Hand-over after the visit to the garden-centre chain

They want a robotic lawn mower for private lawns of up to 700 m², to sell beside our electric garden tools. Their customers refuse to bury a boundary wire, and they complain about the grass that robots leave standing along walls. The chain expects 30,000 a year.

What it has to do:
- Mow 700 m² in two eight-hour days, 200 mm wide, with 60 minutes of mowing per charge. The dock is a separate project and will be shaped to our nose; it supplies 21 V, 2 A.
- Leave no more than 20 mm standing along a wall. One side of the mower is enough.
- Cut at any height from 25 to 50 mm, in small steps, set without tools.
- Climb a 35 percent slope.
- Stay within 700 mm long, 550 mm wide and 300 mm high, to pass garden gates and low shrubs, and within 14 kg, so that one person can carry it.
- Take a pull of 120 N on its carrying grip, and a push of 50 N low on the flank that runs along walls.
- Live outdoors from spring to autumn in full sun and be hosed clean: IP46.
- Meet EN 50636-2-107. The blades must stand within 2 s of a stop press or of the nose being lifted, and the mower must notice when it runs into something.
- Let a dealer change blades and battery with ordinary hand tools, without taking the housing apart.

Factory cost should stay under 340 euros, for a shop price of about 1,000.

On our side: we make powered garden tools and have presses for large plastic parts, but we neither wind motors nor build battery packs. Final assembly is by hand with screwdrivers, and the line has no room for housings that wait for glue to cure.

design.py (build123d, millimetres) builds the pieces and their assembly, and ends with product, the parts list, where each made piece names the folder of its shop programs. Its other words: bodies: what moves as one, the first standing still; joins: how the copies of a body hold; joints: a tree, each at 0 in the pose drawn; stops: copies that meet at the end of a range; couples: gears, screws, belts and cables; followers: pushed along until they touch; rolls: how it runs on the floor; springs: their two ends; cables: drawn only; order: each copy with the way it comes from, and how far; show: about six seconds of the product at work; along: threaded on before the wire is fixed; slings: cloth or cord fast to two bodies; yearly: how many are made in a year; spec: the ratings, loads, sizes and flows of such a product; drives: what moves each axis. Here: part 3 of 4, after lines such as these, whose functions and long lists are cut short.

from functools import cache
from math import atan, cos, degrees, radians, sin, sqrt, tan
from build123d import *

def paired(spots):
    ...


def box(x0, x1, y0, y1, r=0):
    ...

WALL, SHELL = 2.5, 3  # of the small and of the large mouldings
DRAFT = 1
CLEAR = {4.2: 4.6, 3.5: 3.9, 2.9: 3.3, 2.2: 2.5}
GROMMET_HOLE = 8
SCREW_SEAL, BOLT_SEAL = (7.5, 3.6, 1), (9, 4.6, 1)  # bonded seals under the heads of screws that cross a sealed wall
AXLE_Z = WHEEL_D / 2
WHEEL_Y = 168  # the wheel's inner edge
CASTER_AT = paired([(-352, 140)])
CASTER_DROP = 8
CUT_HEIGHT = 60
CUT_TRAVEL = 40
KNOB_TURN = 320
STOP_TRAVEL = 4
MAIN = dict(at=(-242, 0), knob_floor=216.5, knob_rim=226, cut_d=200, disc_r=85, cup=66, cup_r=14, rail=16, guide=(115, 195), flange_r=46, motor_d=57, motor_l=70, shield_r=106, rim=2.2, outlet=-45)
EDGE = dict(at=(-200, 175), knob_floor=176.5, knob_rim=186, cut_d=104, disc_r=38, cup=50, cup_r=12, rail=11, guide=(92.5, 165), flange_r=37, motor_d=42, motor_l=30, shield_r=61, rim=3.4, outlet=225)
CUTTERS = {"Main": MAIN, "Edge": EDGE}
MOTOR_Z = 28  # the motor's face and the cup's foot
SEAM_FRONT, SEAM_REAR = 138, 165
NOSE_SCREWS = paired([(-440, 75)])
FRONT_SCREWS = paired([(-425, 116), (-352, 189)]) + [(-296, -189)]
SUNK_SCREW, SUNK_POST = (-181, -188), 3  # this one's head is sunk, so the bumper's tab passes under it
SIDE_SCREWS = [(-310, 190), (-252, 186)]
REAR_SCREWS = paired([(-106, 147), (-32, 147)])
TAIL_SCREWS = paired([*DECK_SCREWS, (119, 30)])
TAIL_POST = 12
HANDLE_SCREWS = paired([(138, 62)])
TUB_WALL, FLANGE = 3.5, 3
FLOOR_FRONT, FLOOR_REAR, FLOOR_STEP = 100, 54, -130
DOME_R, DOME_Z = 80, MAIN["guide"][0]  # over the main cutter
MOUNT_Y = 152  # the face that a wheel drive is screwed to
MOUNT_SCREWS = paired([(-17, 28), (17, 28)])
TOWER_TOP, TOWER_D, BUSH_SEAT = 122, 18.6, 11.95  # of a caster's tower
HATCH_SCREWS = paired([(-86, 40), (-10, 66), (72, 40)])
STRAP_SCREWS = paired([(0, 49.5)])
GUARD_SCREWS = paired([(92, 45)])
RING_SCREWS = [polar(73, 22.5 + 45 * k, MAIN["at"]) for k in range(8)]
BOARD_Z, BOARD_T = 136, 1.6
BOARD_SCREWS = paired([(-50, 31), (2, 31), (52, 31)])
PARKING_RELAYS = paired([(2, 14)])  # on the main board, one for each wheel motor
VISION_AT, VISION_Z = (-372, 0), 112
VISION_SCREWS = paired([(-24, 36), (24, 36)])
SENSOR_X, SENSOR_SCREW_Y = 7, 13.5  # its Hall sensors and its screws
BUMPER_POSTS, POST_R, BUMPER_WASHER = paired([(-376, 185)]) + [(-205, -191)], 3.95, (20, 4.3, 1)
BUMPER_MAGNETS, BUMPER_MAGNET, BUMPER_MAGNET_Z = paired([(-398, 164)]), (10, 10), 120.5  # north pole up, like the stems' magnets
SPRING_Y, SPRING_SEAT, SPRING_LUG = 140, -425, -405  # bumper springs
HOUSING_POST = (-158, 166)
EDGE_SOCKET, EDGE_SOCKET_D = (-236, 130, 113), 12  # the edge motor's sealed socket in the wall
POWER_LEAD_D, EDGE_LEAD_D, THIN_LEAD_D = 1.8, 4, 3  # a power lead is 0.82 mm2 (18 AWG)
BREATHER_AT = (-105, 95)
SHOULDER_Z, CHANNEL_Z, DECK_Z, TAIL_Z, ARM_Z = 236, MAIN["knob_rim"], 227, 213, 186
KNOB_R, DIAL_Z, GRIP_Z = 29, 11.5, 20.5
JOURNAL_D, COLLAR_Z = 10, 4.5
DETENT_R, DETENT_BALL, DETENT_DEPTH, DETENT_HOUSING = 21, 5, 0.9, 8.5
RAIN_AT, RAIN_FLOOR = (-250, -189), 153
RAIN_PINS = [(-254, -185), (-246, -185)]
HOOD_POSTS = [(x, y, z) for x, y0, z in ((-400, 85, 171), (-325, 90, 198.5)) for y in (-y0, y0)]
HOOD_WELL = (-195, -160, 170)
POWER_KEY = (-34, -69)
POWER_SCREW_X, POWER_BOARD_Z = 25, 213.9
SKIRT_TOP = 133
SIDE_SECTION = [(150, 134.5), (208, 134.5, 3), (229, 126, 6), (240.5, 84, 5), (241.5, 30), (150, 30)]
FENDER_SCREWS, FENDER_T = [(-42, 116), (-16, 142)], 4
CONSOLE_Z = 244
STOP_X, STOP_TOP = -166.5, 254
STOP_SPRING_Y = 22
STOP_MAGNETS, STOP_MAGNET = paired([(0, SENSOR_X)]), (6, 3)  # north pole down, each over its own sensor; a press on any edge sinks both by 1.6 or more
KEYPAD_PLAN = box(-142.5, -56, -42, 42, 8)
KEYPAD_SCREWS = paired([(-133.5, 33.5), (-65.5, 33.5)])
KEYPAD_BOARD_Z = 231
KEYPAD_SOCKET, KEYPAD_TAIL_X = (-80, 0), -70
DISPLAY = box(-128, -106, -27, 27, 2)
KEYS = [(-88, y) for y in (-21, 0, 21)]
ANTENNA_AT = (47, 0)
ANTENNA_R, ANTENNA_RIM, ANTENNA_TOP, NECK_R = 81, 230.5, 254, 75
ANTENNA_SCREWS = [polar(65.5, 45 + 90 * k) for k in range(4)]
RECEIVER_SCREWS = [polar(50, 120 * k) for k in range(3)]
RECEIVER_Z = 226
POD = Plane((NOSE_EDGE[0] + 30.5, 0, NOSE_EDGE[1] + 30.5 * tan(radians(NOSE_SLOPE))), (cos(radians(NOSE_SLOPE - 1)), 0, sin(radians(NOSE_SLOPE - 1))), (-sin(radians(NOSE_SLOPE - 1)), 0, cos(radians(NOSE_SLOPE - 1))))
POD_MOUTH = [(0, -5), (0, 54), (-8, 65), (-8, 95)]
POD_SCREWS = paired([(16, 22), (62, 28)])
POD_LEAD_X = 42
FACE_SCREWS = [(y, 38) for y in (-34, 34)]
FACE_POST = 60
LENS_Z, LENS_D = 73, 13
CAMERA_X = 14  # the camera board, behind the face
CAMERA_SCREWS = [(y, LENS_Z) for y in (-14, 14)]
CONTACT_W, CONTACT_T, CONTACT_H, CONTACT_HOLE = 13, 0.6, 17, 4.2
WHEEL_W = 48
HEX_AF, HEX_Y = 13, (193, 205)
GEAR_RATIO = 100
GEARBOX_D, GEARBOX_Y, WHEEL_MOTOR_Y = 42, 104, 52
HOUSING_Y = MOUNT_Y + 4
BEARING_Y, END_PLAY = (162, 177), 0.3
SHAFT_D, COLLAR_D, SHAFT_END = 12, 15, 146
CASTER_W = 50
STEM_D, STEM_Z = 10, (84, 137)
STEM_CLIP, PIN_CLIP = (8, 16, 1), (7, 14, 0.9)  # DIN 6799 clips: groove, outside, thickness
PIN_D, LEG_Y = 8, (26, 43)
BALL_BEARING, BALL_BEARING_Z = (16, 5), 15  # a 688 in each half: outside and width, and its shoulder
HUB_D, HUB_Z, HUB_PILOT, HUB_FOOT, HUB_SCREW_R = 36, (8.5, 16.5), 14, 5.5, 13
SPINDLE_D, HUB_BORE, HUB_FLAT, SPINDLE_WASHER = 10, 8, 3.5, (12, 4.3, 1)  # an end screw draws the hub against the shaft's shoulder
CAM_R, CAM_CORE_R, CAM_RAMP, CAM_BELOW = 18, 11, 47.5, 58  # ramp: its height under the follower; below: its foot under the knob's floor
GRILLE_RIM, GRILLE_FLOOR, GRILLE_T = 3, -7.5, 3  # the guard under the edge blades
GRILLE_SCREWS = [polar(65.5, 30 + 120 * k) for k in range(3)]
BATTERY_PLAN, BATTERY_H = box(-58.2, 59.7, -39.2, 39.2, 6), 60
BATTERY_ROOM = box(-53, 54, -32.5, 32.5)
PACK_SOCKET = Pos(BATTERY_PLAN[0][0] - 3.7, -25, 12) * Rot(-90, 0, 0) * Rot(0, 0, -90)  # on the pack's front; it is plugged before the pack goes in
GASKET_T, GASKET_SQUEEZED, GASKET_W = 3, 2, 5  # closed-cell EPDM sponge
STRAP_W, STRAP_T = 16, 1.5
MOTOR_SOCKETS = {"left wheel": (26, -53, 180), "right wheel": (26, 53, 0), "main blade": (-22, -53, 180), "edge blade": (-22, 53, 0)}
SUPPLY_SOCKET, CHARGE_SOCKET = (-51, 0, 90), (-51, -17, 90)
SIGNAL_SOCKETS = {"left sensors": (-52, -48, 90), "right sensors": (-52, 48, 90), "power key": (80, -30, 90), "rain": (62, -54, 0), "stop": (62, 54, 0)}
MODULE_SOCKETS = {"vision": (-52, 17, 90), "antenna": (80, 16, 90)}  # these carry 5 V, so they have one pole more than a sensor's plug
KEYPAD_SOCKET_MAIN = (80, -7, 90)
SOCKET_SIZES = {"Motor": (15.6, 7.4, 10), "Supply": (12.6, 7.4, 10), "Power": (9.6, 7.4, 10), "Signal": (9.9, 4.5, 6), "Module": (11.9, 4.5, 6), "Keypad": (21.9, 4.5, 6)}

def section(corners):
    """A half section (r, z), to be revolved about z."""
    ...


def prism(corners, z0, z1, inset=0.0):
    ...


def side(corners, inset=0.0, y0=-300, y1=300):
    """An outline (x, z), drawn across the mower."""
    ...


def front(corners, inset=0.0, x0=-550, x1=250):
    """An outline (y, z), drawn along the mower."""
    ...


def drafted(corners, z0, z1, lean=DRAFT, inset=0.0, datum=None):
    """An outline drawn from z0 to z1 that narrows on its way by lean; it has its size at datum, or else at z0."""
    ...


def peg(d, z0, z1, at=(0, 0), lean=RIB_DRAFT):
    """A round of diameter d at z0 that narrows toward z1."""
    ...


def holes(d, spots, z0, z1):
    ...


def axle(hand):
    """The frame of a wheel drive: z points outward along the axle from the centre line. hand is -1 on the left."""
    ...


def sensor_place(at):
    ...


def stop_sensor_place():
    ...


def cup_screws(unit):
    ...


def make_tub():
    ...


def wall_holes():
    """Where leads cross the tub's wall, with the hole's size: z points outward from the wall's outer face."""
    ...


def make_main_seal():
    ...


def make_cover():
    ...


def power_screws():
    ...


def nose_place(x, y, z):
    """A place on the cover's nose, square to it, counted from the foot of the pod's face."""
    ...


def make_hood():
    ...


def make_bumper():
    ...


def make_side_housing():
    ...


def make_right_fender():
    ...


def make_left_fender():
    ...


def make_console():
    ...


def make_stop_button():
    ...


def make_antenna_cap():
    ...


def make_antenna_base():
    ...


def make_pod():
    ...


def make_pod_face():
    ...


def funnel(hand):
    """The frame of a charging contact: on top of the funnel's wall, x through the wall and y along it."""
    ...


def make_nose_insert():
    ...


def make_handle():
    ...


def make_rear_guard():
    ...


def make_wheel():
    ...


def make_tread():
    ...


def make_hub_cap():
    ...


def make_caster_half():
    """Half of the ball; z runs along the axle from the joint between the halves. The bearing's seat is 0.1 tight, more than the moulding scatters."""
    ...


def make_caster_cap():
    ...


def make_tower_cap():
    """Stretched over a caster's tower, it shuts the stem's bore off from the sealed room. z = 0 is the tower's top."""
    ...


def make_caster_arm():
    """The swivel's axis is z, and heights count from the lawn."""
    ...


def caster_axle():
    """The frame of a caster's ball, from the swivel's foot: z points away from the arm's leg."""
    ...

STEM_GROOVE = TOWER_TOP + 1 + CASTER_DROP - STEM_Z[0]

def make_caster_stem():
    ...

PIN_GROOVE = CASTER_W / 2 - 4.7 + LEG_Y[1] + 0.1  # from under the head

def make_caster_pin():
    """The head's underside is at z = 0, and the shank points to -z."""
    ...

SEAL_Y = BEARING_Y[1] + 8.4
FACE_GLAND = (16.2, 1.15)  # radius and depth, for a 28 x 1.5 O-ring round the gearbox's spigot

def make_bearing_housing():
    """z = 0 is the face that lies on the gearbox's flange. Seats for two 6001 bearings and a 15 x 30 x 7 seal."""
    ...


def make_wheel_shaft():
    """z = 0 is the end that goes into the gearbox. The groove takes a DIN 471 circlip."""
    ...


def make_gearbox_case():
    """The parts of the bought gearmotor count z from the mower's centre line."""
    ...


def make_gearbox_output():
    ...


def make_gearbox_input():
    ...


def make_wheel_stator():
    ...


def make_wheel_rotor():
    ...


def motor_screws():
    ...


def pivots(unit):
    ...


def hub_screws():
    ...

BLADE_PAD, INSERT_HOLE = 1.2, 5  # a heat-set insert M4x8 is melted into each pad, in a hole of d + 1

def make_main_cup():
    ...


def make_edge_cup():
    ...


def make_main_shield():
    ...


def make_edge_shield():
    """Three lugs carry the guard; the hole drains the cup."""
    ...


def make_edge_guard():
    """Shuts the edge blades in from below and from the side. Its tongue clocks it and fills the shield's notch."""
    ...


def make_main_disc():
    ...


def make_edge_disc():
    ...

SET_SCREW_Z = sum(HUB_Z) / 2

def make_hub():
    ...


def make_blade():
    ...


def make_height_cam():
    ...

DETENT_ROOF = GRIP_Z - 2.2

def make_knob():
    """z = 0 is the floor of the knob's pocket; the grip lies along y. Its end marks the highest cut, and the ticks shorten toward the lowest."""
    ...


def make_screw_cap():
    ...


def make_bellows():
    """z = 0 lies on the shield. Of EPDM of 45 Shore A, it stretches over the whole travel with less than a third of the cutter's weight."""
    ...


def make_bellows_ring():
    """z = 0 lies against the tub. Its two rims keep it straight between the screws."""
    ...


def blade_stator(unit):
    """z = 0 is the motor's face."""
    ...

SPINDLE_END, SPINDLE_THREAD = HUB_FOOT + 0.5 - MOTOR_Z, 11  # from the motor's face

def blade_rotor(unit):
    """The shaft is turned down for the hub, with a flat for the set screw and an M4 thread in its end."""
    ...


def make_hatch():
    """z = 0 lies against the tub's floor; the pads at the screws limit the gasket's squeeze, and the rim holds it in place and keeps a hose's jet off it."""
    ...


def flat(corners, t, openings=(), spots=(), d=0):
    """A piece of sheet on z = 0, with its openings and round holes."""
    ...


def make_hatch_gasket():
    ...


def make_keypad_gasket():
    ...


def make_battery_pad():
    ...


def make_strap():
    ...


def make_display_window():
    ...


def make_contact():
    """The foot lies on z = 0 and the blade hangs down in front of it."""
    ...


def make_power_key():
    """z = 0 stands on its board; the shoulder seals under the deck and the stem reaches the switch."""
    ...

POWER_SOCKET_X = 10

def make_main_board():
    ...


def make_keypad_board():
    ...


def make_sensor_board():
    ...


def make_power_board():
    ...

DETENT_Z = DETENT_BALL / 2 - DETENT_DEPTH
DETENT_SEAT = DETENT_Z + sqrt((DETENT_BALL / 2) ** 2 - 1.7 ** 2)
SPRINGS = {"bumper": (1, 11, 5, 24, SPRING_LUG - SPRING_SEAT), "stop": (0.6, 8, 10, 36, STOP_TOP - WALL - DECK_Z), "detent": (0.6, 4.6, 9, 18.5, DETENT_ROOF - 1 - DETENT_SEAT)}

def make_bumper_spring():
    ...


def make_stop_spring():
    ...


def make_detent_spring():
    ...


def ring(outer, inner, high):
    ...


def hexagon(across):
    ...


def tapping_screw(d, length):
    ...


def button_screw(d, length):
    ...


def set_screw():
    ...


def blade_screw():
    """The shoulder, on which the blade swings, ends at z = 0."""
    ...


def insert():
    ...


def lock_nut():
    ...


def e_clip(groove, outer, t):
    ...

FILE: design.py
def circlip():
    with BuildPart() as clip:
        add([ring(15, 11.5, 1), prism(box(6, 9, -2.8, 2.8, 1.2), 0, 1)])
        add([prism(box(0, 10, -0.4, 0.4), 0, 1), *holes(1.2, paired([(7.6, 1.6)]), 0, 1)], mode=Mode.SUBTRACT)
    return clip.part


def o_ring(bore, cord):
    with BuildPart() as part:
        Torus((bore + cord) / 2, cord / 2)
    return part.part


def shaft_seal(d, outer):
    """A rotary shaft seal, 7 wide; its air side is at z = 0."""
    r, h = d / 2, (outer - d) / 2
    case = [(0.93, 0), (1, 0.1), (1, 0.9), (0.93, 1), (0.76, 1), (0.72, 0.95), (0.72, 0.28)]
    lip = [(0.3, 0.28), (0.25, 0.42), (0.3, 0.56), (0.3, 0.76), (0.36, 0.8), (0.36, 0.88), (0.3, 0.95), (0.23, 0.95), (0, 0.72), (0.205, 0.28), (0.22, 0)]
    with BuildPart() as seal:
        revolve(section([(r + a * h, 7 * b) for a, b in case] + [(r + 7 * a, 7 * b) for a, b in lip]), Axis.Z)
    return seal.part


def grommet(panel, lead_d):
    """Its waist is 0.6 larger than the hole, and its skin is stretched over the lead."""
    r, bore = GROMMET_HOLE / 2 + 0.3, lead_d / 2
    with BuildPart() as part:
        revolve(section([(2.5, 0.9), (bore, 0.9), (bore, 1.5), (5.5, 1.5, 0.6), (5.5, 0), (r, 0), (r, -panel), (5.5, -panel), (5.5, -panel - 1.5, 0.6), (2.5, -panel - 1.5)]), Axis.Z)
    return part.part


def bush():
    """A flanged bush 10 x 12 x 7; the flange's inner face is at z = 0."""
    with BuildPart() as part:
        revolve(section([(5, 1), (9, 1), (9, 0), (6, 0), (6, -5.6), (5.7, -6), (5, -6)]), Axis.Z)
    return part.part


def breather():
    with BuildPart() as part:
        revolve(section([(0, -4), (8.5, -4, 1.5), (8.5, 0), (5.95, 0), (5.95, TUB_WALL), (6.45, TUB_WALL), (5.6, 7), (4.8, 7), (4.8, -1.5), (0, -1.5)]), Axis.Z)
    return part.part


def ball():
    with BuildPart() as part:
        Sphere(DETENT_BALL / 2)
    return part.part


def rod(d, length):
    with BuildPart() as part:
        revolve(section([(0, 0), (d / 2 - 0.15, 0), (d / 2, 0.2), (d / 2, length - 0.2), (d / 2 - 0.15, length), (0, length)]), Axis.Z)
    return part.part


def battery_case():
    with BuildPart() as case:
        add([prism(BATTERY_PLAN, 0, BATTERY_H), PACK_SOCKET * socket("Supply")])
        add([prism(BATTERY_ROOM, 4, BATTERY_H - 4), PACK_SOCKET * prism(box(-1.7, 1.7, -4, -2.9), 4, 7), PACK_SOCKET * prism(box(-2, 2, 2.9, 10), 2, 4)], mode=Mode.SUBTRACT)
    return case.part


def battery_cells():
    """Ten 18650 cells, five in series, in their holder, with the protection board on top."""
    rows = [(x, z) for x in range(-40, 41, 20) for z in (14.5, 34.5)]
    (x0, y0, _), _, (x1, y1, _), _ = BATTERY_ROOM
    with BuildPart() as pack:
        add([Pos(x, y1 - 0.2, z) * Rot(90, 0, 0) * peg(18.4, 0, y1 - y0 - 0.4, lean=0) for x, z in rows])
        add([side(box(x0, x1, 4, BATTERY_H - 4), 0, y, y * 0.98) for y in (y0, y1)] + [prism(box(-46, 46, y0 + 0.2, y1 - 0.2), 47, 48.6)])
    return pack.part


def keypad():
    with BuildPart() as film:
        add(flat(KEYPAD_PLAN, 0.55, [(DISPLAY, 0)]))
        add([Pos(*at) * drafted(box(-6, 6, -8, 8, 3), 0.55, 1, 45) for at in KEYS])
    return film.part


def camera():
    """z = 0 is the board's front, and the lens points to -z."""
    with BuildPart() as module:
        add([flat(box(-17, 17, -9.5, 9.5, 2), 1.2, spots=[(y, 0) for y, _ in CAMERA_SCREWS], d=CLEAR[2.2]), prism(box(-7.5, 7.5, -7.5, 7.5, 2), -6, 0), peg(12, -6, -17.5, lean=0), prism(box(-5, 5, -7, -1), 1.2, 5)])
    return module.part


def vision_module():
    with BuildPart() as module:
        add([flat(box(-28, 28, -40, 40, 3), BOARD_T, spots=VISION_SCREWS, d=3.2), prism(box(-16, 16, -30, 30), BOARD_T, 7), *[prism(box(-16, 16, y - 0.7, y + 0.7), 7, 22) for y in range(-28, 29, 7)],
             *[prism(box(x - 2.5, x + 2.5, -6, 6), BOARD_T, 10) for x in (-23, 23)]])
    return module.part


def receiver():
    with BuildPart() as module:
        add([peg(114, 0, BOARD_T, lean=0), prism(box(-28, 28, -28, 28, 4), BOARD_T, 8), prism(box(-20, 20, -20, 20, 3), 8, 14), prism(box(-5, 5, -3, 3), -6, 0), prism(box(-36, -12, -14, 14), -3, 0),
             prism(box(12, 41, -16, 16), -2.6, 0), prism(box(-46, -37, -20, 20), BOARD_T, 4.6)])  # the modem and its antenna
        add(holes(3.2, RECEIVER_SCREWS, 0, BOARD_T), mode=Mode.SUBTRACT)
    return module.part


def relay():
    with BuildPart() as part:
        add(prism(box(-14.5, 14.5, -6.35, 6.35), 0, 15.7))
    return part.part


def plug_plan(kind):
    """A plug's outline, with the corner that keys it."""
    x, y = SOCKET_SIZES[kind][0] / 2 - 0.8, SOCKET_SIZES[kind][1] / 2 - 0.7
    return [(-x, -y), (x, -y), (x, y - 1), (x - 1, y), (-x, y)]


def socket(kind):
    long, wide, high = SOCKET_SIZES[kind]
    with BuildPart() as part:
        add(prism(box(-long / 2, long / 2, -wide / 2, wide / 2), 0, high))
        add(prism(plug_plan(kind), 2, high), mode=Mode.SUBTRACT)
    return part.part


def plug_top(kind):
    return SOCKET_SIZES[kind][2] * 1.5


def plug(kind):
    long, wide, high = SOCKET_SIZES[kind]
    with BuildPart() as part:
        add([prism(plug_plan(kind), 2, high), prism(box(-long / 2, long / 2, -wide / 2, wide / 2), high, plug_top(kind))])
    return part.part


BATTERY_POLES = paired([(x, 1.5) for x in (-3, 0, 3)])  # plus and minus twice, and the thermistor's two


def battery_plug():
    """Its barb latches in a window of the pack's socket, and its thumb lever lets it go."""
    with BuildPart() as part:
        add([plug("Supply"), front([(-3, 4.5), (-3.5, 6.95), (-3, 6.95)], 0, -1.5, 1.5), front([(-3, 10.5), (-5.5, 14), (-5.5, 15), (-3, 15)], 0, -2.5, 2.5)])
        add([peg(POWER_LEAD_D + 0.1, 2, plug_top("Supply"), at, 0) for at in BATTERY_POLES], mode=Mode.SUBTRACT)
    return part.part


def wall_key():
    """The spigot that holds the contacts; its flat keys the plug."""
    return peg(8.4, 3, 9, lean=0) & prism(box(-5, 5, -5, 3.2), 3, 9)


def wall_socket():
    """z = 0 is the wall's outer face. The flange, with its seal, lies inside, so the lead's plug needn't pass the hole."""
    r = EDGE_SOCKET_D / 2
    with BuildPart() as part:
        revolve(section([(0, -12), (5, -12), (5, -7), (8.5, -7), (8.5, -TUB_WALL), (r, -TUB_WALL), (r, 4), (r - 0.5, 4), (r - 0.5, 5.6), (r, 5.6), (r, 8.5), (r - 0.5, 9), (0, 9)]), Axis.Z)
        add(wall_key(), mode=Mode.SUBTRACT)
    return part.part


def wall_nut():
    with BuildPart() as nut:
        add(prism(hexagon(15), 0, 3))
        add(peg(EDGE_SOCKET_D, 0, 3, lean=0), mode=Mode.SUBTRACT)
    return nut.part


ELBOW = Pos(0, -9, 14)  # where the lead leaves the angled plug


def wall_plug():
    """The slit sleeve latches in the socket's groove."""
    r = EDGE_SOCKET_D / 2
    with BuildPart() as part:
        revolve(section([(0, 9), (r + 0.05, 9), (r + 0.05, 5.55), (r - 0.4, 5.55), (r - 0.4, 5), (r + 0.05, 4.1), (7.2, 4.1), (7.2, 10), (5.5, 10), (5.5, 19.5, 3), (0, 19.5)]), Axis.Z)
        add([Rot(0, 0, a) * prism(box(-8, 8, -0.5, 0.5), 4, 9) for a in (45, 135)], mode=Mode.SUBTRACT)
        add([wall_key(), ELBOW * Rot(-90, 0, 0) * peg(7.5, 0, 8, lean=0)])
    return part.part


TERMINAL_T, TERMINAL_L, TERMINAL_BARREL = 0.7, 10, 3


def ring_terminal():
    """The barrel points along x."""
    r = TERMINAL_BARREL / 2
    with BuildPart() as part:
        add([ring(6, 3.2, TERMINAL_T), prism(box(2, TERMINAL_L, -1.2, 1.2), 0, TERMINAL_T), Pos(0, 0, r + 0.1) * Rot(0, 90, 0) * peg(2 * r, TERMINAL_L - 5, TERMINAL_L, lean=0)])
    return part.part


# ---------------------------------------------------------------- where things go

HANDS = {"left": -1, "right": 1}
DRIVES = [axle(hand) for hand in HANDS.values()]
SWIVELS = [Pos(*at) for at in CASTER_AT]
BALLS = [swivel * caster_axle() for swivel in SWIVELS]
DECKS = [Pos(*unit["at"], CUT_HEIGHT) for unit in CUTTERS.values()]
KNOBS = [Pos(*unit["at"], unit["knob_floor"]) for unit in CUTTERS.values()]
PIVOTS = [deck * Pos(*at) * Rot(0, 0, 120 * k) for deck, unit in zip(DECKS, CUTTERS.values()) for k, at in enumerate(pivots(unit))]
FLIP = Rot(180, 0, 0)
FACE = POD.location * Plane.YZ.location
SENSORS = [*[sensor_place(at) for at in CASTER_AT], stop_sensor_place()]
SPRING_Z = SEAM_FRONT - FLANGE - SPRINGS["bumper"][1] / 2 - 0.1
WASHER_Z = SKIRT_TOP - SHELL - 0.3 - BUMPER_WASHER[2]
WALL_SOCKET = wall_holes()[-1][0] * Rot(-DRAFT, 0, 0)
TERMINALS = [funnel(hand) * Pos(CONTACT_HOLE, 0, CONTACT_T) * Rot(0, 0, hand * 90) for hand in HANDS.values()]
BALL_ENDS = [place * turn * Pos(0, 0, BALL_BEARING_Z) for place in BALLS for turn in (Pos(), FLIP)]
PIN_Z = CASTER_W / 2 - 4.7
SENSOR_SOCKET = (0, -6.5, 0)
HOOD_SEATS = [Pos(x, y, z - SHELL) * FLIP for x, y, z in [*HOOD_POSTS, HOOD_WELL]]
POD_SEATS = [nose_place(*at, -SHELL) * FLIP for at in POD_SCREWS]
SHIELD_UNDER = MOTOR_Z - 3
SCREW_HEADS = [SHIELD_UNDER - SCREW_SEAL[2], SHIELD_UNDER]  # only the main cup opens into the sealed room


def on_main_board(x, y, turn):
    return Pos(x, y, BOARD_Z + BOARD_T) * Rot(0, 0, turn)


SOCKETS = {"Motor": {name: on_main_board(*at) for name, at in MOTOR_SOCKETS.items()},
           "Supply": {"battery": on_main_board(*SUPPLY_SOCKET)},
           "Power": {"charge": on_main_board(*CHARGE_SOCKET)},
           "Signal": {**{name: on_main_board(*at) for name, at in SIGNAL_SOCKETS.items()},
                      **{f"{name} board": place * Pos(*SENSOR_SOCKET[:2], BOARD_T) for name, place in zip(("left", "right", "stop"), SENSORS)},
                      "power board": Pos(*POWER_KEY, POWER_BOARD_Z) * Pos(POWER_SOCKET_X, 0) * Rot(0, 0, 90) * FLIP},
           "Module": {name: on_main_board(*at) for name, at in MODULE_SOCKETS.items()},
           "Keypad": {"keypad": on_main_board(*KEYPAD_SOCKET_MAIN), "keypad board": Pos(*KEYPAD_SOCKET, KEYPAD_BOARD_Z) * Rot(0, 0, 90) * FLIP}}


def down(screw, spots, z, frame=Pos()):
    return [frame * Pos(*at, z) * screw for at in spots]


def up(screw, spots, z, frame=Pos()):
    return [frame * Pos(*at, z) * FLIP * screw for at in spots]


def each(places, piece, shift=Pos()):
    return [place * shift * piece for place in places]


if __name__ == "__main__":
    assembly = Compound(children=[
        make_tub(),  # Tub-1
        make_main_seal(),  # Main seal-1
        make_cover(),  # Cover-1
        make_hood(),  # Hood-1
        make_bumper(),  # Bumper-1
        make_side_housing(),  # Side housing-1
        make_left_fender(),  # Left fender-1
        make_right_fender(),  # Right fender-1
        make_nose_insert(),  # Nose insert-1
        make_handle(),  # Handle-1
        make_rear_guard(),  # Rear guard-1
        *up(tapping_screw(4.2, 13), FRONT_SCREWS, SEAM_FRONT - FLANGE),  # Cover screw
        *up(tapping_screw(4.2, 13), [SUNK_SCREW], SEAM_FRONT + SUNK_POST - FLANGE),  # Cover screw
        *up(tapping_screw(4.2, 13), REAR_SCREWS, SEAM_REAR - FLANGE),  # Cover screw
        *up(tapping_screw(4.2, 13), TAIL_SCREWS, SEAM_REAR + TAIL_POST - WALL),  # Cover screw
        *up(tapping_screw(4.2, 16), NOSE_SCREWS, SEAM_FRONT - FLANGE - WALL),  # Nose screw
        *up(tapping_screw(4.2, 16), SIDE_SCREWS, SIDE_SECTION[0][1] - SHELL),  # Side screw
        *up(tapping_screw(3.5, 13), [HOUSING_POST], SIDE_SECTION[0][1] - SHELL),  # Side post screw
        *up(tapping_screw(4.2, 16), HANDLE_SCREWS, SEAM_REAR - FLANGE - WALL),  # Handle screw
        *up(tapping_screw(4.2, 13), GUARD_SCREWS, FLOOR_REAR - SHELL),  # Guard screw
        *each(HOOD_SEATS, ring(*SCREW_SEAL)),  # Hood seal
        *each(HOOD_SEATS, tapping_screw(3.5, 13), Pos(0, 0, SCREW_SEAL[2])),  # Hood screw
        *down(tapping_screw(4.2, 13), paired(FENDER_SCREWS), ARM_Z + FENDER_T),  # Fender screw
        *[place * grommet(TUB_WALL, POWER_LEAD_D) for place, _ in wall_holes()[:2]],  # Charge grommet
        WALL_SOCKET * wall_socket(),  # Edge socket-1
        WALL_SOCKET * wall_nut(),  # Edge socket nut-1
        WALL_SOCKET * wall_plug(),  # Edge plug-1
        Pos(*BREATHER_AT, FLOOR_REAR) * breather(),  # Breather-1
        # bumper
        *[Pos(SPRING_SEAT, y, SPRING_Z) * Rot(0, 90, 0) * make_bumper_spring() for y in (-SPRING_Y, SPRING_Y)],  # Bumper spring
        *down(rod(*BUMPER_MAGNET), BUMPER_MAGNETS, BUMPER_MAGNET_Z),  # Bumper magnet
        *down(ring(*BUMPER_WASHER), BUMPER_POSTS, WASHER_Z),  # Bumper washer
        *up(tapping_screw(3.5, 13), BUMPER_POSTS, WASHER_Z),  # Bumper screw
        # wheel drives
        *each(DRIVES, make_wheel_stator()),  # Wheel stator
        *each(DRIVES, make_wheel_rotor()),  # Wheel rotor
        *each(DRIVES, make_gearbox_case()),  # Gearbox case
        *each(DRIVES, make_gearbox_input()),  # Gearbox input
        *each(DRIVES, make_gearbox_output()),  # Gearbox output
        *each(DRIVES, o_ring(GEARBOX_D, 2), Pos(0, 0, MOUNT_Y - 0.75)),  # Gearbox O-ring
        *each(DRIVES, o_ring(28, 1.5), Pos(0, 0, HOUSING_Y + FACE_GLAND[1] / 2)),  # Housing O-ring
        *each(DRIVES, make_bearing_housing(), Pos(0, 0, HOUSING_Y)),  # Bearing housing
        *[screw for drive in DRIVES for screw in down(tapping_screw(4.2, 19), MOUNT_SCREWS, HOUSING_Y + 3.5, drive)],  # Mount screw
        *[drive * Pos(0, 0, y) * ring(17.1, 12, 8) for drive in DRIVES for y in BEARING_Y],  # Inner ring
        *[drive * Pos(0, 0, y) * ring(28, 17.2, 8) for drive in DRIVES for y in BEARING_Y],  # Outer ring
        *each(DRIVES, ring(16, 12.2, BEARING_Y[1] - BEARING_Y[0] - 8), Pos(0, 0, BEARING_Y[0] + 8)),  # Bearing spacer
        *each(DRIVES, shaft_seal(COLLAR_D, 30), Pos(0, 0, SEAL_Y + 7) * FLIP),  # Wheel seal
        *each(DRIVES, make_wheel_shaft(), Pos(0, 0, SHAFT_END)),  # Wheel shaft
        *each(DRIVES, circlip(), Pos(0, 0, BEARING_Y[0] - 1)),  # Circlip
        *each(DRIVES, make_wheel(), Pos(0, 0, WHEEL_Y)),  # Wheel
        *each(DRIVES, make_tread(), Pos(0, 0, WHEEL_Y)),  # Tread
        *each(DRIVES, ring(12, 6.4, 1.6), Pos(0, 0, HEX_Y[1] + 3)),  # Wheel washer
        *each(DRIVES, button_screw(6, 16), Pos(0, 0, HEX_Y[1] + 4.6)),  # Wheel screw
        *each(DRIVES, make_hub_cap(), Pos(0, 0, WHEEL_Y + WHEEL_W)),  # Hub cap
        # casters
        *[swivel * place * bush() for swivel in SWIVELS for place in (Pos(0, 0, FLOOR_FRONT) * FLIP, Pos(0, 0, TOWER_TOP))],  # Caster bush
        *each(SWIVELS, make_caster_arm()),  # Caster arm
        *each(SWIVELS, make_caster_stem(), Pos(0, 0, STEM_Z[0])),  # Caster stem
        *each(SWIVELS, e_clip(*STEM_CLIP), Pos(0, 0, STEM_Z[0] + STEM_GROOVE)),  # Stem clip
        *each(SWIVELS, rod(6, 3), Pos(0, 0, STEM_Z[1] - 3)),  # Stem magnet
        *each(SWIVELS, make_tower_cap(), Pos(0, 0, TOWER_TOP)),  # Tower cap
        *[place * turn * make_caster_half() for place in BALLS for turn in (Pos(), FLIP)],  # Caster half
        *each(BALL_ENDS, ring(10.8, PIN_D, BALL_BEARING[1])),  # Caster inner ring
        *each(BALL_ENDS, ring(BALL_BEARING[0], 10.9, BALL_BEARING[1])),  # Caster outer ring
        *each(BALLS, ring(10, 8.2, 2 * BALL_BEARING_Z), Pos(0, 0, -BALL_BEARING_Z)),  # Caster tube
        *each(BALLS, make_caster_cap(), Pos(0, 0, CASTER_W / 2)),  # Caster cap
        *each(BALLS, make_caster_pin(), Pos(0, 0, PIN_Z)),  # Caster pin
        *each(BALLS, ring(10, 8.2, 5.5), Pos(0, 0, 0.2 - LEG_Y[0])),  # Caster spacer
        *each(BALLS, e_clip(*PIN_CLIP), Pos(0, 0, PIN_Z - PIN_GROOVE - PIN_CLIP[2])),  # Pin clip
        # cutters
        DECKS[0] * make_main_cup(),  # Main cup-1
        DECKS[1] * make_edge_cup(),  # Edge cup-1
        DECKS[0] * make_main_shield(),  # Main shield-1
        DECKS[1] * make_edge_shield(),  # Edge shield-1
        DECKS[1] * make_edge_guard(),  # Edge guard-1
        *up(tapping_screw(3.5, 13), GRILLE_SCREWS, GRILLE_RIM - WALL, DECKS[1]),  # Edge guard screw
        DECKS[0] * Pos(0, 0, MOTOR_Z) * blade_stator(MAIN),  # Main stator-1
        DECKS[1] * Pos(0, 0, MOTOR_Z) * blade_stator(EDGE),  # Edge stator-1
        DECKS[0] * Pos(0, 0, MOTOR_Z) * blade_rotor(MAIN),  # Main rotor-1
        DECKS[1] * Pos(0, 0, MOTOR_Z) * blade_rotor(EDGE),  # Edge rotor-1
        DECKS[0] * make_main_disc(),  # Main disc-1
        DECKS[1] * make_edge_disc(),  # Edge disc-1
        *each(DECKS, shaft_seal(SPINDLE_D, 22), Pos(0, 0, MOTOR_Z - 10)),  # Spindle seal
        *up(ring(*BOLT_SEAL), motor_screws(), SHIELD_UNDER, DECKS[0]),  # Motor seal
        *up(ring(*SCREW_SEAL), cup_screws(MAIN), SHIELD_UNDER, DECKS[0]),  # Cup seal
        *[screw for deck, z in zip(DECKS, SCREW_HEADS) for screw in up(button_screw(4, 10), motor_screws(), z, deck)],  # Motor screw
        *[screw for deck, unit, z in zip(DECKS, CUTTERS.values(), SCREW_HEADS) for screw in up(tapping_screw(3.5, 13), cup_screws(unit), z, deck)],  # Cup screw
        *each(DECKS, make_hub()),  # Hub
        *each(DECKS, set_screw(), Pos(HUB_FLAT + 12, 0, SET_SCREW_Z) * Rot(0, 90, 0)),  # Set screw
        *each(DECKS, ring(*SPINDLE_WASHER), Pos(0, 0, HUB_FOOT) * FLIP),  # Spindle washer
        *each(DECKS, button_screw(4, 10), Pos(0, 0, HUB_FOOT - SPINDLE_WASHER[2]) * FLIP),  # Spindle screw
        *[screw for deck in DECKS for screw in up(button_screw(4, 10), hub_screws(), HUB_Z[0] - WALL, deck)],  # Hub screw
        *each(PIVOTS, insert(), Pos(0, 0, BLADE_PAD) * FLIP),  # Blade insert
        *each(PIVOTS, make_blade()),  # Blade
        *each(PIVOTS, blade_screw(), Pos(0, 0, BLADE_PAD) * FLIP),  # Blade screw
        DECKS[0] * Pos(0, 0, MOTOR_Z) * make_bellows(),  # Bellows-1
        Pos(*MAIN["at"], DOME_Z) * make_bellows_ring(),  # Bellows ring-1
        *up(tapping_screw(3.5, 13), RING_SCREWS, DOME_Z - 3.8),  # Ring screw
        # height setting
        *each(KNOBS, make_height_cam(), Pos(0, 0, -CAM_BELOW)),  # Height cam
        *each(KNOBS, o_ring(JOURNAL_D, 2), Pos(0, 0, COLLAR_Z - 1.3)),  # Knob O-ring
        *each(KNOBS, make_knob()),  # Knob
        *each(KNOBS, ball(), Pos(0, DETENT_R, DETENT_Z)),  # Detent ball
        *each(KNOBS, make_detent_spring(), Pos(0, DETENT_R, DETENT_SEAT)),  # Detent spring
        *each(KNOBS, tapping_screw(3.5, 13), Pos(0, 0, DIAL_Z)),  # Knob screw
        *each(KNOBS, make_screw_cap(), Pos(0, 0, GRIP_Z)),  # Screw cap
        # console
        make_console(),  # Console-1
        *up(tapping_screw(3.5, 16), KEYPAD_SCREWS, DECK_Z - SHELL),  # Console screw
        Pos(0, 0, DECK_Z) * make_keypad_gasket(),  # Keypad gasket-1
        Pos(0, 0, KEYPAD_BOARD_Z) * make_keypad_board(),  # Keypad board-1
        Pos(0, 0, CONSOLE_Z - 1.4) * make_display_window(),  # Display window-1
        Pos(0, 0, CONSOLE_Z - 0.6) * keypad(),  # Keypad-1
        Pos(STOP_X, 0, DECK_Z) * make_stop_button(),  # Stop button-1
        *down(make_stop_spring(), paired([(STOP_X, STOP_SPRING_Y)]), DECK_Z),  # Stop spring
        *down(rod(*STOP_MAGNET), STOP_MAGNETS, DECK_Z + STOP_TRAVEL + 0.5, Pos(STOP_X, 0)),  # Stop magnet
        Pos(*POWER_KEY, POWER_BOARD_Z + BOARD_T) * make_power_key(),  # Power key-1
        Pos(*POWER_KEY, POWER_BOARD_Z) * make_power_board(),  # Power board-1
        *up(tapping_screw(2.9, 9.5), power_screws(), POWER_BOARD_Z),  # Power board screw
        *down(rod(3, 19), RAIN_PINS, RAIN_FLOOR - 10),  # Rain pin
        # antenna
        Pos(*ANTENNA_AT, TAIL_Z) * make_antenna_base(),  # Antenna base-1
        Pos(*ANTENNA_AT, ANTENNA_RIM) * make_antenna_cap(),  # Antenna cap-1
        Pos(*ANTENNA_AT, RECEIVER_Z) * receiver(),  # Receiver-1
        Pos(*ANTENNA_AT, ANTENNA_RIM + 2) * o_ring(153, 2),  # Cap O-ring-1
        Pos(*ANTENNA_AT, TAIL_Z + 0.75) * o_ring(143, 2),  # Base O-ring-1
        *down(tapping_screw(2.9, 9.5), RECEIVER_SCREWS, RECEIVER_Z + BOARD_T, Pos(*ANTENNA_AT)),  # Receiver screw
        *up(tapping_screw(4.2, 16), ANTENNA_SCREWS, TAIL_Z - SHELL, Pos(*ANTENNA_AT)),  # Antenna screw
        # camera
        POD.location * make_pod(),  # Pod-1
        POD.location * make_pod_face(),  # Pod face-1
        FACE * Pos(0, LENS_Z, POD_MOUTH[2][0] + 1.5) * rod(LENS_D, 1),  # Lens window-1
        FACE * Pos(0, LENS_Z, CAMERA_X) * camera(),  # Camera-1
        *down(tapping_screw(2.2, 6.5), CAMERA_SCREWS, CAMERA_X + 1.2, FACE),  # Camera screw
        *up(tapping_screw(3.5, 13), FACE_SCREWS, FACE_POST - WALL, FACE),  # Face screw
        *each(POD_SEATS, ring(*BOLT_SEAL)),  # Pod seal
        *each(POD_SEATS, button_screw(4, 14), Pos(0, 0, BOLT_SEAL[2])),  # Pod screw
        *[nose_place(*at, WALL) * lock_nut() for at in POD_SCREWS],  # Pod nut
        nose_place(POD_LEAD_X, 0, 0) * grommet(SHELL, THIN_LEAD_D),  # Pod grommet-1
        # supply and boards
        *[funnel(hand) * make_contact() for hand in HANDS.values()],  # Contact
        *each(TERMINALS, ring_terminal()),  # Charge terminal
        *each(TERMINALS, tapping_screw(2.9, 9.5), Pos(0, 0, TERMINAL_T)),  # Contact screw
        Pos(0, 0, FLOOR_REAR) * battery_case(),  # Battery case-1
        Pos(0, 0, FLOOR_REAR) * battery_cells(),  # Battery cells-1
        Pos(0, 0, FLOOR_REAR) * PACK_SOCKET * battery_plug(),  # Battery plug-1
        Pos(0, 0, FLOOR_REAR + BATTERY_H) * make_battery_pad(),  # Battery pad-1
        Pos(STRAP_SCREWS[0][0], 0, FLOOR_REAR - STRAP_T) * Rot(0, 0, 90) * make_strap(),  # Strap-1
        *up(tapping_screw(4.2, 13), STRAP_SCREWS, FLOOR_REAR - STRAP_T),  # Strap screw
        Pos(0, 0, FLOOR_REAR - GASKET_SQUEEZED) * make_hatch_gasket(),  # Hatch gasket-1
        Pos(0, 0, FLOOR_REAR) * make_hatch(),  # Hatch-1
        *up(tapping_screw(4.2, 16), HATCH_SCREWS, FLOOR_REAR - GASKET_SQUEEZED - WALL),  # Hatch screw
        Pos(0, 0, BOARD_Z) * make_main_board(),  # Main board-1
        *down(tapping_screw(2.9, 9.5), BOARD_SCREWS, BOARD_Z + BOARD_T),  # Board screw
        *down(relay(), PARKING_RELAYS, BOARD_Z + BOARD_T),  # Parking relay

        Pos(*VISION_AT, VISION_Z) * vision_module(),  # Vision module-1
        *down(tapping_screw(2.9, 9.5), VISION_SCREWS, VISION_Z + BOARD_T, Pos(*VISION_AT)),  # Vision screw
        *each(SENSORS, make_sensor_board()),  # Sensor board
        *[screw for place in SENSORS for screw in down(tapping_screw(2.9, 9.5), paired([(0, SENSOR_SCREW_Y)]), BOARD_T, place)],  # Sensor screw
        *each(SOCKETS["Motor"].values(), socket("Motor")),  # Motor socket
        *each(SOCKETS["Motor"].values(), plug("Motor")),  # Motor plug
        *each(SOCKETS["Supply"].values(), socket("Supply")),  # Supply socket
        *each(SOCKETS["Supply"].values(), plug("Supply")),  # Supply plug
        *each(SOCKETS["Power"].values(), socket("Power")),  # Power socket
        *each(SOCKETS["Power"].values(), plug("Power")),  # Power plug
        *each(SOCKETS["Signal"].values(), socket("Signal")),  # Signal socket
        *each(SOCKETS["Signal"].values(), plug("Signal")),  # Signal plug
        *each(SOCKETS["Module"].values(), socket("Module")),  # Module socket
        *each(SOCKETS["Module"].values(), plug("Module")),  # Module plug
        *each(SOCKETS["Keypad"].values(), socket("Keypad")),  # Keypad socket
        *each(SOCKETS["Keypad"].values(), plug("Keypad")),  # Keypad plug
    ])


# ---------------------------------------------------------------- the product

DARK, RED, WHITE = "#38393b plastic", "#cc1a24 plastic", "white plastic"
MADE = {
    "Tub": ("PP-GF30", DARK), "Cover": ("ASA", DARK), "Hood": ("ASA", WHITE), "Bumper": ("ASA", RED), "Side housing": ("ASA", RED),
    "Left fender": ("ASA", DARK), "Right fender": ("ASA", DARK), "Nose insert": ("ASA", DARK), "Handle": ("PA6-GF30", DARK), "Rear guard": ("PP-GF30", DARK),
    "Main seal": ("foam", "black rubber"), "Bumper spring": ("stainless steel 304", "stainless steel"),
    "Bearing housing": ("aluminium A380", "aluminium"), "Wheel shaft": ("stainless steel 303", "stainless steel"), "Wheel": ("PP-GF30", DARK), "Tread": ("TPE", RED), "Hub cap": ("PP", DARK),
    "Caster arm": ("PA6-GF30", DARK), "Caster stem": ("stainless steel 304", "stainless steel"), "Caster pin": ("stainless steel 304", "stainless steel"),
    "Caster half": ("PA6", DARK), "Caster cap": ("rubber EPDM", "black rubber"), "Tower cap": ("rubber EPDM", "black rubber"),
    "Main cup": ("PBT-GF30", DARK), "Edge cup": ("PBT-GF30", DARK), "Main shield": ("PP-GF30", DARK), "Edge shield": ("PP-GF30", DARK), "Edge guard": ("PA6-GF30", DARK),
    "Main disc": ("PA6-GF30", DARK), "Edge disc": ("PA6-GF30", DARK), "Hub": ("aluminium 6061-T6", "aluminium"), "Blade": ("stainless steel 420", "stainless steel"),
    "Bellows": ("rubber EPDM", "black rubber"), "Bellows ring": ("PP-GF30", DARK),
    "Height cam": ("acetal (POM)", WHITE), "Knob": ("ASA", DARK), "Screw cap": ("rubber EPDM", "black rubber"), "Detent spring": ("stainless steel 304", "stainless steel"),
    "Console": ("ASA", DARK), "Keypad gasket": ("foam", "black rubber"), "Keypad board": ("FR4", "green"), "Display window": ("PC", "clear"),
    "Stop button": ("ASA", RED), "Stop spring": ("stainless steel 304", "stainless steel"), "Power key": ("silicone", DARK), "Power board": ("FR4", "green"),
    "Antenna base": ("ASA", DARK), "Antenna cap": ("ASA", WHITE), "Pod": ("ASA", DARK), "Pod face": ("ASA", DARK),
    "Contact": ("phosphor bronze", "nickel"), "Battery pad": ("foam", "black rubber"), "Strap": ("stainless steel 304", "stainless steel"),
    "Hatch gasket": ("foam", "black rubber"), "Hatch": ("PP-GF30", DARK), "Main board": ("FR4", "green"), "Sensor board": ("FR4", "green")}
# Wheel, motor, spindle, hub and set screws carry a patch of thread lock
STANDARD = {
    "TAPPING 4.2x13": ("Cover screw", "Guard screw", "Fender screw", "Strap screw"),
    "TAPPING 4.2x16": ("Nose screw", "Side screw", "Handle screw", "Antenna screw", "Hatch screw"),
    "TAPPING 4.2x19": ("Mount screw",),
    "TAPPING 3.5x13": ("Hood screw", "Side post screw", "Bumper screw", "Cup screw", "Ring screw", "Knob screw", "Face screw", "Edge guard screw"),
    "TAPPING 3.5x16": ("Console screw",),
    "TAPPING 2.9x9.5": ("Power board screw", "Receiver screw", "Contact screw", "Board screw", "Vision screw", "Sensor screw"),
    "TAPPING 2.2x6.5": ("Camera screw",),
    "ISO7380 M4x10": ("Motor screw", "Hub screw", "Spindle screw"), "ISO7380 M4x14": ("Pod screw",), "ISO7380 M6x16": ("Wheel screw",), "ISO4026 M4x12": ("Set screw",),
    "ISO10511 M4": ("Pod nut",), "ISO7089 M6": ("Wheel washer",), "INSERT M4x8": ("Blade insert",),
    "DIN6799 7": ("Pin clip",), "DIN6799 8": ("Stem clip",), "MAGNET 10x10": ("Bumper magnet",), "MAGNET 6x3": ("Stem magnet", "Stop magnet"), "BALL 5": ("Detent ball",),
    "ORING 10x2": ("Knob O-ring",), "ORING 28x1.5": ("Housing O-ring",), "ORING 42x2": ("Gearbox O-ring",), "ORING 143x2": ("Base O-ring",), "ORING 153x2": ("Cap O-ring",)}
STAINLESS = {"material": "stainless steel", "finish": "stainless steel"}
GEARMOTOR = "brushless planetary gear motor 42 mm, 18 V 25 W, 100:1, 35 rpm, 4.5 N m, Hall sensors, hollow output, lead from its back"
MAIN_MOTOR = "brushless motor 57 mm, 18 V 70 W, 2700 rpm, 0.25 N m, Hall sensors, two 6900 bearings"
EDGE_MOTOR = "brushless motor 42 mm, 18 V 25 W, 4500 rpm, 0.05 N m, Hall sensors, two 6900 bearings, potted to IP67"
BEARING = "deep groove ball bearing 6001-2RS, 12 x 28 x 8"
CASTER_BEARING = "deep groove ball bearing 688-2RS, 8 x 16 x 5, stainless steel"
WALL_CONNECTOR = "sealed push-pull panel connector IP67 for a 12 mm hole, keyed, 3 poles 5 A and 5 signal poles, with angled plug"
BATTERY = "lithium-ion battery pack 18 V 4 Ah, 5S2P 18650, with protection board, thermistor and fuse"
CONNECTORS = {"Motor": "keyed latching connector, 3 mm pitch, 8 poles, 8 A", "Supply": "keyed latching connector, 3 mm pitch, 6 poles, 8 A each", "Power": "keyed latching connector, 3 mm pitch, 4 poles, 8 A",
              "Signal": "keyed connector, 2 mm pitch, 4 poles, 2 A", "Module": "keyed connector, 2 mm pitch, 5 poles, 2 A", "Keypad": "keyed connector, 2 mm pitch, 10 poles, 2 A"}


def unit(name, material, finish, grams, **more):
    return {"bought": name, "material": material, "finish": finish, "grams": grams, **more}


MOTOR_THREADS = [{"male": False, "d": 4, "pitch": 0.7, "from": [*at, 0], "to": [*at, 8.5]} for at in motor_screws()]
SPINDLE_THREADS = [{"male": False, "d": 4, "pitch": 0.7, "from": [0, 0, SPINDLE_END], "to": [0, 0, SPINDLE_END + SPINDLE_THREAD]}]
BOUGHT = {
    "Wheel stator": unit(GEARMOTOR, "steel", "blackened steel", 270), "Wheel rotor": unit(GEARMOTOR, "steel", "steel", 95),
    "Gearbox case": unit(GEARMOTOR, "steel", "zinc steel", 340), "Gearbox input": unit(GEARMOTOR, "steel", "steel", 5), "Gearbox output": unit(GEARMOTOR, "steel", "steel", 90),
    "Main stator": unit(MAIN_MOTOR, "steel", "blackened steel", 430, threads=MOTOR_THREADS), "Main rotor": unit(MAIN_MOTOR, "steel", "steel", 190, threads=SPINDLE_THREADS),
    "Edge stator": unit(EDGE_MOTOR, "steel", "blackened steel", 150, threads=MOTOR_THREADS), "Edge rotor": unit(EDGE_MOTOR, "steel", "steel", 50, threads=SPINDLE_THREADS),
    "Battery case": unit(BATTERY, "PC-ABS V0", "black plastic", 180), "Battery cells": unit(BATTERY, "steel", "blue plastic", 520),
    "Inner ring": unit(BEARING, "steel", "steel", 8), "Outer ring": unit(BEARING, "steel", "steel", 14),
    "Bearing spacer": unit("round spacer 7 long, bore 12.2, outside 16, steel", "steel", "steel", 4.6),
    "Caster inner ring": unit(CASTER_BEARING, "stainless steel", "stainless steel", 1.3), "Caster outer ring": unit(CASTER_BEARING, "stainless steel", "stainless steel", 2.5),
    "Edge socket": unit(WALL_CONNECTOR, "PA6", "black plastic", 4, threads=[{"male": True, "d": EDGE_SOCKET_D, "pitch": 1, "from": [0, 0, -1], "to": [0, 0, 4]}]),
    "Edge socket nut": unit(WALL_CONNECTOR, "PA6", "black plastic", 0.3, threads=[{"male": False, "d": EDGE_SOCKET_D, "pitch": 1, "from": [0, 0, 0], "to": [0, 0, 3]}]),
    "Edge plug": unit(WALL_CONNECTOR, "PA6", "black plastic", 5),
    "Charge terminal": unit("crimp ring terminal M3, 0.5 to 1 mm2, tinned copper", "copper", "tin", 0.4),
    "Wheel seal": unit("rotary shaft seal 15 x 30 x 7, type AS, nbr", "rubber", "black rubber", 8.2),
    "Spindle seal": unit("rotary shaft seal 10 x 22 x 7, type A, nbr", "rubber", "black rubber", 4.7),
    "Circlip": unit("shaft circlip DIN 471 12 x 1, groove 11.5 x 1.1", "spring steel", "blackened steel", 0.5, flexible=True),
    "Caster bush": unit("flanged plain bush 10 x 12 x 7, flange 18, plastic", "acetal (POM)", "grey plastic", 0.6),
    "Caster spacer": unit("round spacer 5.5 long, bore 8.2, outside 10, nylon", "PA6", WHITE, 0.2),
    "Caster tube": unit("round spacer 30 long, bore 8.2, outside 10, nylon", "PA6", WHITE, 0.9),
    "Bumper washer": unit("penny washer M4, 4.3 x 20 x 1, stainless steel", "stainless steel", "stainless steel", 2.4),
    "Spindle washer": unit("large or penny washer ISO7093 M4, 12 x 1, stainless steel", "stainless steel", "stainless steel", 0.8),
    "Blade screw": unit("mower blade shoulder screw M4 x 7.5, shoulder 6 x 1.2, with thread lock", "stainless steel", "stainless steel", 2,
                        threads=[{"male": True, "d": 4, "pitch": 0.7, "from": [0, 0, 0], "to": [0, 0, -7.5]}]),
    **{f"{name} grommet": unit(f"sealing grommet IP67 for an 8 mm hole, {panel} mm panel, {d} mm lead, EPDM", "rubber", "black rubber", 0.4)
       for name, panel, d in (("Charge", TUB_WALL, POWER_LEAD_D), ("Pod", SHELL, THIN_LEAD_D))},
    **{f"{name} seal": unit(f"bonded seal {bore} x {outer} x {t}, stainless steel with a nitrile lip", "stainless steel", "stainless steel", 0.3)
       for name, (outer, bore, t) in (("Hood", SCREW_SEAL), ("Cup", SCREW_SEAL), ("Pod", BOLT_SEAL), ("Motor", BOLT_SEAL))},
    "Rain pin": unit("knurled press-in contact pin 3 x 19, stainless steel, with tinned tail and sealant patch", "stainless steel", "stainless steel", 1),
    "Breather": unit("snap-in vent with PTFE membrane, 12 mm hole, IP67", "PA6", "black plastic", 1.5),
    "Keypad": unit("self-adhesive membrane keypad, 3 keys, with flat tail", "PET", "black plastic", 5),
    "Lens window": unit("coated glass window 13 x 1", "glass", "clear", 0.3),
    "Camera": unit("HDR camera module 3.3 V 0.7 W, M12 wide-angle lens, potted to IP67", "FR4", "black plastic", 14),
    "Vision module": unit("vision computer module 5 V 4 W with heat sink", "aluminium", "aluminium", 95),
    "Parking relay": unit("board relay, 5 V 0.4 W coil, two changeover contacts 8 A, 29 x 12.7 x 15.7", "PA6", "black plastic", 14),
    "Receiver": unit("RTK satellite receiver with 4G modem and eSIM, 5 V 2.5 W, with patch antenna, ground plane and mobile antenna", "FR4", "green plastic", 150),
    "Battery plug": unit("keyed plug with thumb latch, 3 mm pitch, 6 poles, 8 A each", "PA6", WHITE, 1.5),
    **{f"{kind} {half}": unit(name, "PA6", WHITE, 1.5) for kind, name in CONNECTORS.items() for half in ("socket", "plug")}}


def copies(name, count, batch=0):
    """The names of count copies; batch counts the equal sets that come before them."""
    return [f"{name}-{batch * count + k + 1}" for k in range(count)]


def ones(n, *names):
    return [f"{name}-{n}" for name in names]


def spot(place):
    return list(place.position)


def way(place, along=(0, 0, 1)):
    return list((place * Pos(*along)).position - place.position)


def put(names, come=(0, 0, 1), travel=40):
    return {"put": [names] if isinstance(names, str) else names, "from": list(come), "travel": travel}


def built(name, steps, come, travel):
    """A group that is built aside and then put in."""
    return [{"group": name, "steps": steps}, put("@" + name, come, travel)]


def sockets_of(*names):
    return [f"{kind} socket-{k + 1}" for kind, places in SOCKETS.items() for k, name in enumerate(places) if name in names]


def plugs_of(*names):
    return [copy.replace("socket", "plug") for copy in sockets_of(*names)]


UP, BELOW, AHEAD = (0, 0, 1), (0, 0, -1), (-1, 0, 0)
MAIN_LEADS = [*MOTOR_SOCKETS, "battery", "charge", *SIGNAL_SOCKETS, *MODULE_SOCKETS, "keypad"]
BOARD_LEADS = {"Main board-1": MAIN_LEADS, "Sensor board-1": ["left board"], "Sensor board-2": ["right board"], "Sensor board-3": ["stop board"],
               "Power board-1": ["power board"], "Keypad board-1": ["keypad board"]}
bodies, joins, joints, stops, couples, followers, springs, drives = {"chassis": []}, [], [], [], [], [], [], []
drive_steps, caster_steps, wheel_steps, cup_steps, spindle_steps, knob_steps = [], [], [], {}, {}, {}

for k, (name, hand) in enumerate(HANDS.items()):
    n, out, inward = k + 1, (0, hand, 0), (0, -hand, 0)
    inner, outer, halves, bushes, cones, races = (copies(piece, 2, k) for piece in ("Inner ring", "Outer ring", "Caster half", "Caster bush", "Caster inner ring", "Caster outer ring"))
    bodies |= {f"{name} wheel": inner + ones(n, "Gearbox output", "Wheel shaft", "Bearing spacer", "Circlip", "Wheel", "Tread", "Wheel washer", "Wheel screw", "Hub cap"),
               f"{name} rotor": ones(n, "Wheel rotor", "Gearbox input"),
               f"{name} caster": cones + ones(n, "Caster arm", "Caster stem", "Stem clip", "Stem magnet", "Caster pin", "Caster tube", "Caster spacer", "Pin clip"),
               f"{name} ball": halves + races + ones(n, "Caster cap")}
    joins += [*[[ring_, f"Wheel shaft-{n}", "press"] for ring_ in inner], [outer[1], f"Bearing housing-{n}", "press"], *[[race, half, "press"] for race, half in zip(races, halves)],
              [*ones(n, "Wheel seal", "Bearing housing"), "press"], [*ones(n, "Circlip", "Wheel shaft"), "snap"], [*ones(n, "Tread", "Wheel"), "overmould"], [*ones(n, "Hub cap", "Wheel"), "snap"],
              *[[bush_, "Tub-1", "press"] for bush_ in bushes], [*ones(n, "Caster stem", "Caster arm"), "press"], [*ones(n, "Caster pin", "Caster arm"), "press"],
              [*ones(n, "Stem clip", "Caster stem"), "snap"], [*ones(n, "Pin clip", "Caster pin"), "snap"], [*ones(n, "Stem magnet", "Caster stem"), "glue"],
              [*halves, "weld"], [f"Caster cap-{n}", halves[0], "press"], [f"Tower cap-{n}", "Tub-1", "press"]]
    joints += [{"name": f"{name} wheel", "type": "hinge", "on": "chassis", "moves": f"{name} wheel", "at": [0, hand * WHEEL_Y, AXLE_Z], "axis": [0, -1, 0]},
               {"name": f"{name} rotor", "type": "hinge", "on": "chassis", "moves": f"{name} rotor", "at": [0, hand * GEARBOX_Y, AXLE_Z], "axis": [0, -1, 0]},
               {"name": f"{name} caster", "type": "turn-slide", "on": "chassis", "moves": f"{name} caster", "at": [*CASTER_AT[k], FLOOR_FRONT], "axis": [0, 0, 1], "range": [-CASTER_DROP, 0], "lifted": True, "holds_by": "load"},
               {"name": f"{name} ball", "type": "hinge", "on": f"{name} caster", "moves": f"{name} ball", "at": spot(BALLS[k]), "axis": [0, -1, 0]}]
    stops += [{"joint": f"{name} caster.slide", "at": 0, "between": [f"Caster arm-{n}", bushes[0]]}, {"joint": f"{name} caster.slide", "at": -CASTER_DROP, "between": [f"Stem clip-{n}", bushes[1]]}]
    couples += [{"follows": f"{name} rotor", "drive": f"{name} wheel", "ratio": GEAR_RATIO, "between": ones(n, "Gearbox input", "Gearbox output"), "unit": True}]
    drives += [{"joint": f"{name} wheel", "by": ones(n, "Wheel stator", "Wheel rotor"), "rated": 4.5, "peak": 6, "speed": 35 * 6}]
    drive_steps += [*built(f"{name} drive", [
        {"put": [f"Bearing housing-{n}"]}, put([inner[1], outer[1]], out, 20), put(f"Wheel seal-{n}", out, 12), put(f"Wheel shaft-{n}", out, 50),  # a tube backs the inner ring through the open bore
        put(f"Bearing spacer-{n}", inward, 35), put([inner[0], outer[0]], inward, 30), put(f"Circlip-{n}", inward, 20),
        put(f"Housing O-ring-{n}", inward, 15), put(ones(n, "Gearbox case", "Gearbox input", "Gearbox output", "Wheel stator", "Wheel rotor"), inward, 20), put(f"Gearbox O-ring-{n}", inward, 105)], out, 115),
        put(copies("Mount screw", len(MOUNT_SCREWS), k), out, 25)]
    caster_steps += [put(bushes[0], BELOW, 10), put(bushes[1], UP, 10), *built(f"{name} caster", [
        {"put": [f"Caster arm-{n}"]}, put(f"Caster stem-{n}", UP, 20), put(f"Stem magnet-{n}", UP, 5),
        *built(f"{name} ball", [{"put": [halves[0]]}, put(halves[1], (0, 1, 0), 10), put([cones[0], races[0]], (0, -1, 0), 12), put(f"Caster tube-{n}", (0, 1, 0), 45),
                                put([cones[1], races[1]], (0, 1, 0), 12), put(f"Caster spacer-{n}", (0, 1, 0), 10)], BELOW, 80),
        put(f"Caster pin-{n}", (0, -1, 0), 75), put(f"Pin clip-{n}", AHEAD, 15), put(f"Caster cap-{n}", (0, -1, 0), 5)], BELOW, 45), put(f"Stem clip-{n}", AHEAD, 15), put(f"Tower cap-{n}", UP, 25)]
    wheel_steps += [*built(f"{name} wheel", [{"put": [f"Wheel-{n}"]}, {"put": [f"Tread-{n}"], "in_place": "poured"}], out, 50),  # injected over the wheel
                    put(f"Wheel washer-{n}", out, 12), put(f"Wheel screw-{n}", out, 25), put(f"Hub cap-{n}", out, 16)]

for k, (Name, cutter) in enumerate(CUTTERS.items()):
    n, name = k + 1, Name.lower()
    motor_bolts, cup_bolts = copies("Motor screw", 4, k), copies("Cup screw", 4, k)
    seals = [copies(piece, 4) for piece in ("Motor seal", "Cup seal") if cutter is MAIN]
    guard = ["Edge guard-1", *copies("Edge guard screw", len(GRILLE_SCREWS))] if cutter is EDGE else []
    hub_bolts, inserts, blades, blade_bolts = (copies(piece, 3, k) for piece in ("Hub screw", "Blade insert", "Blade", "Blade screw"))
    bodies |= {f"{name} deck": [f"{Name} cup-1", f"{Name} shield-1", f"{Name} stator-1", f"Spindle seal-{n}", *motor_bolts, *cup_bolts, *sum(seals, []), *guard],
               f"{name} spindle": [f"{Name} rotor-1", f"{Name} disc-1", *ones(n, "Hub", "Set screw", "Spindle washer", "Spindle screw"), *hub_bolts, *inserts, *blade_bolts],
               **{f"{name} blade {j + 1}": [blade] for j, blade in enumerate(blades)},
               f"{name} knob": ones(n, "Knob", "Height cam", "Knob screw", "Screw cap", "Detent spring"), f"{name} detent": ones(n, "Detent ball")}
    joins += [[f"Spindle seal-{n}", f"{Name} shield-1", "press"], *[[nut, f"{Name} disc-1", "press"] for nut in inserts], [*ones(n, "Screw cap", "Knob"), "press"]]  # the inserts are melted in
    joints += [{"name": f"{name} knob", "type": "hinge", "on": "chassis", "moves": f"{name} knob", "at": spot(KNOBS[k]), "axis": [0, 0, 1], "range": [-KNOB_TURN, 0], "holds_by": [f"Detent ball-{n}", "Cover-1"]},
               {"name": f"{name} detent", "type": "slide", "on": f"{name} knob", "moves": f"{name} detent", "at": spot(KNOBS[k] * Pos(0, DETENT_R, DETENT_Z)), "axis": [0, 0, 1], "range": [0, DETENT_DEPTH]},
               {"name": f"{name} lift", "type": "slide", "on": "chassis", "moves": f"{name} deck", "at": [*cutter["at"], SEAM_FRONT], "axis": [0, 0, 1], "range": [-CUT_TRAVEL, 0]},
               {"name": f"{name} spindle", "type": "hinge", "on": f"{name} deck", "moves": f"{name} spindle", "at": spot(DECKS[k] * Pos(0, 0, MOTOR_Z)), "axis": [0, 0, 1]},
               *[{"name": f"{name} blade {j + 1}", "type": "hinge", "on": f"{name} spindle", "moves": f"{name} blade {j + 1}", "at": spot(PIVOTS[3 * k + j]), "axis": [0, 0, 1], "holds_by": "load"} for j in range(3)]]
    stops += [{"joint": f"{name} knob", "at": end, "between": [f"Knob-{n}", "Cover-1"]} for end in (-KNOB_TURN, 0)]
    followers += [{"joint": f"{name} lift", "between": [f"{Name} cup-1", f"Height cam-{n}"], "toward": -1}, {"joint": f"{name} detent", "between": [f"Detent ball-{n}", "Cover-1"], "toward": -1}]
    springs += [{"copy": f"Detent spring-{n}", "from": [f"{name} knob", spot(KNOBS[k] * Pos(0, DETENT_R, DETENT_ROOF - 1))], "to": [f"{name} detent", spot(KNOBS[k] * Pos(0, DETENT_R, DETENT_SEAT))]}]
    drives += [{"joint": f"{name} spindle", "by": [f"{Name} stator-1", f"{Name} rotor-1"], "rated": (0.25, 0.05)[k], "peak": (0.4, 0.1)[k], "speed": (2700, 4500)[k] * 6}]
    cup_steps[name] = [put(f"{Name} cup-1", BELOW, 130), put(f"Height cam-{n}", BELOW, 150)]
    spindle_steps[name] = [*built(f"{name} motor", [
        {"put": [f"{Name} shield-1"]}, put(f"Spindle seal-{n}", BELOW, 10), put([f"{Name} stator-1", f"{Name} rotor-1"], UP, 30), *[put(four, BELOW, 10) for four in seals[:1]], put(motor_bolts, BELOW, 15),
        put(f"Hub-{n}", BELOW, 15), put(f"Spindle washer-{n}", BELOW, 5), put(f"Spindle screw-{n}", BELOW, 15), put(f"Set screw-{n}", (1, 0, 0), 16)], BELOW, 110), *[put(four, BELOW, 10) for four in seals[1:]],
        put(cup_bolts, BELOW, 20), *built(f"{name} disc", [{"put": [f"{Name} disc-1"]}, put(inserts, BELOW, 10), put(blades, BELOW, 5), put(blade_bolts, BELOW, 10)], BELOW, 20), put(hub_bolts, BELOW, 15),
        *[put(names, BELOW, 20) for names in (guard[:1], guard[1:]) if names]]
    knob_steps[name] = [put(f"Knob O-ring-{n}", UP, 10), put(f"Detent ball-{n}", UP, 15), *built(f"{name} knob", [{"put": [f"Knob-{n}"]}, put(f"Detent spring-{n}", BELOW, 20)], UP, 25), put(f"Knob screw-{n}", UP, 25), put(f"Screw cap-{n}", UP, 5)]

bodies |= {"bumper": ["Bumper-1", *copies("Bumper magnet", 2)], "stop button": ["Stop button-1", *copies("Stop magnet", 2)]}
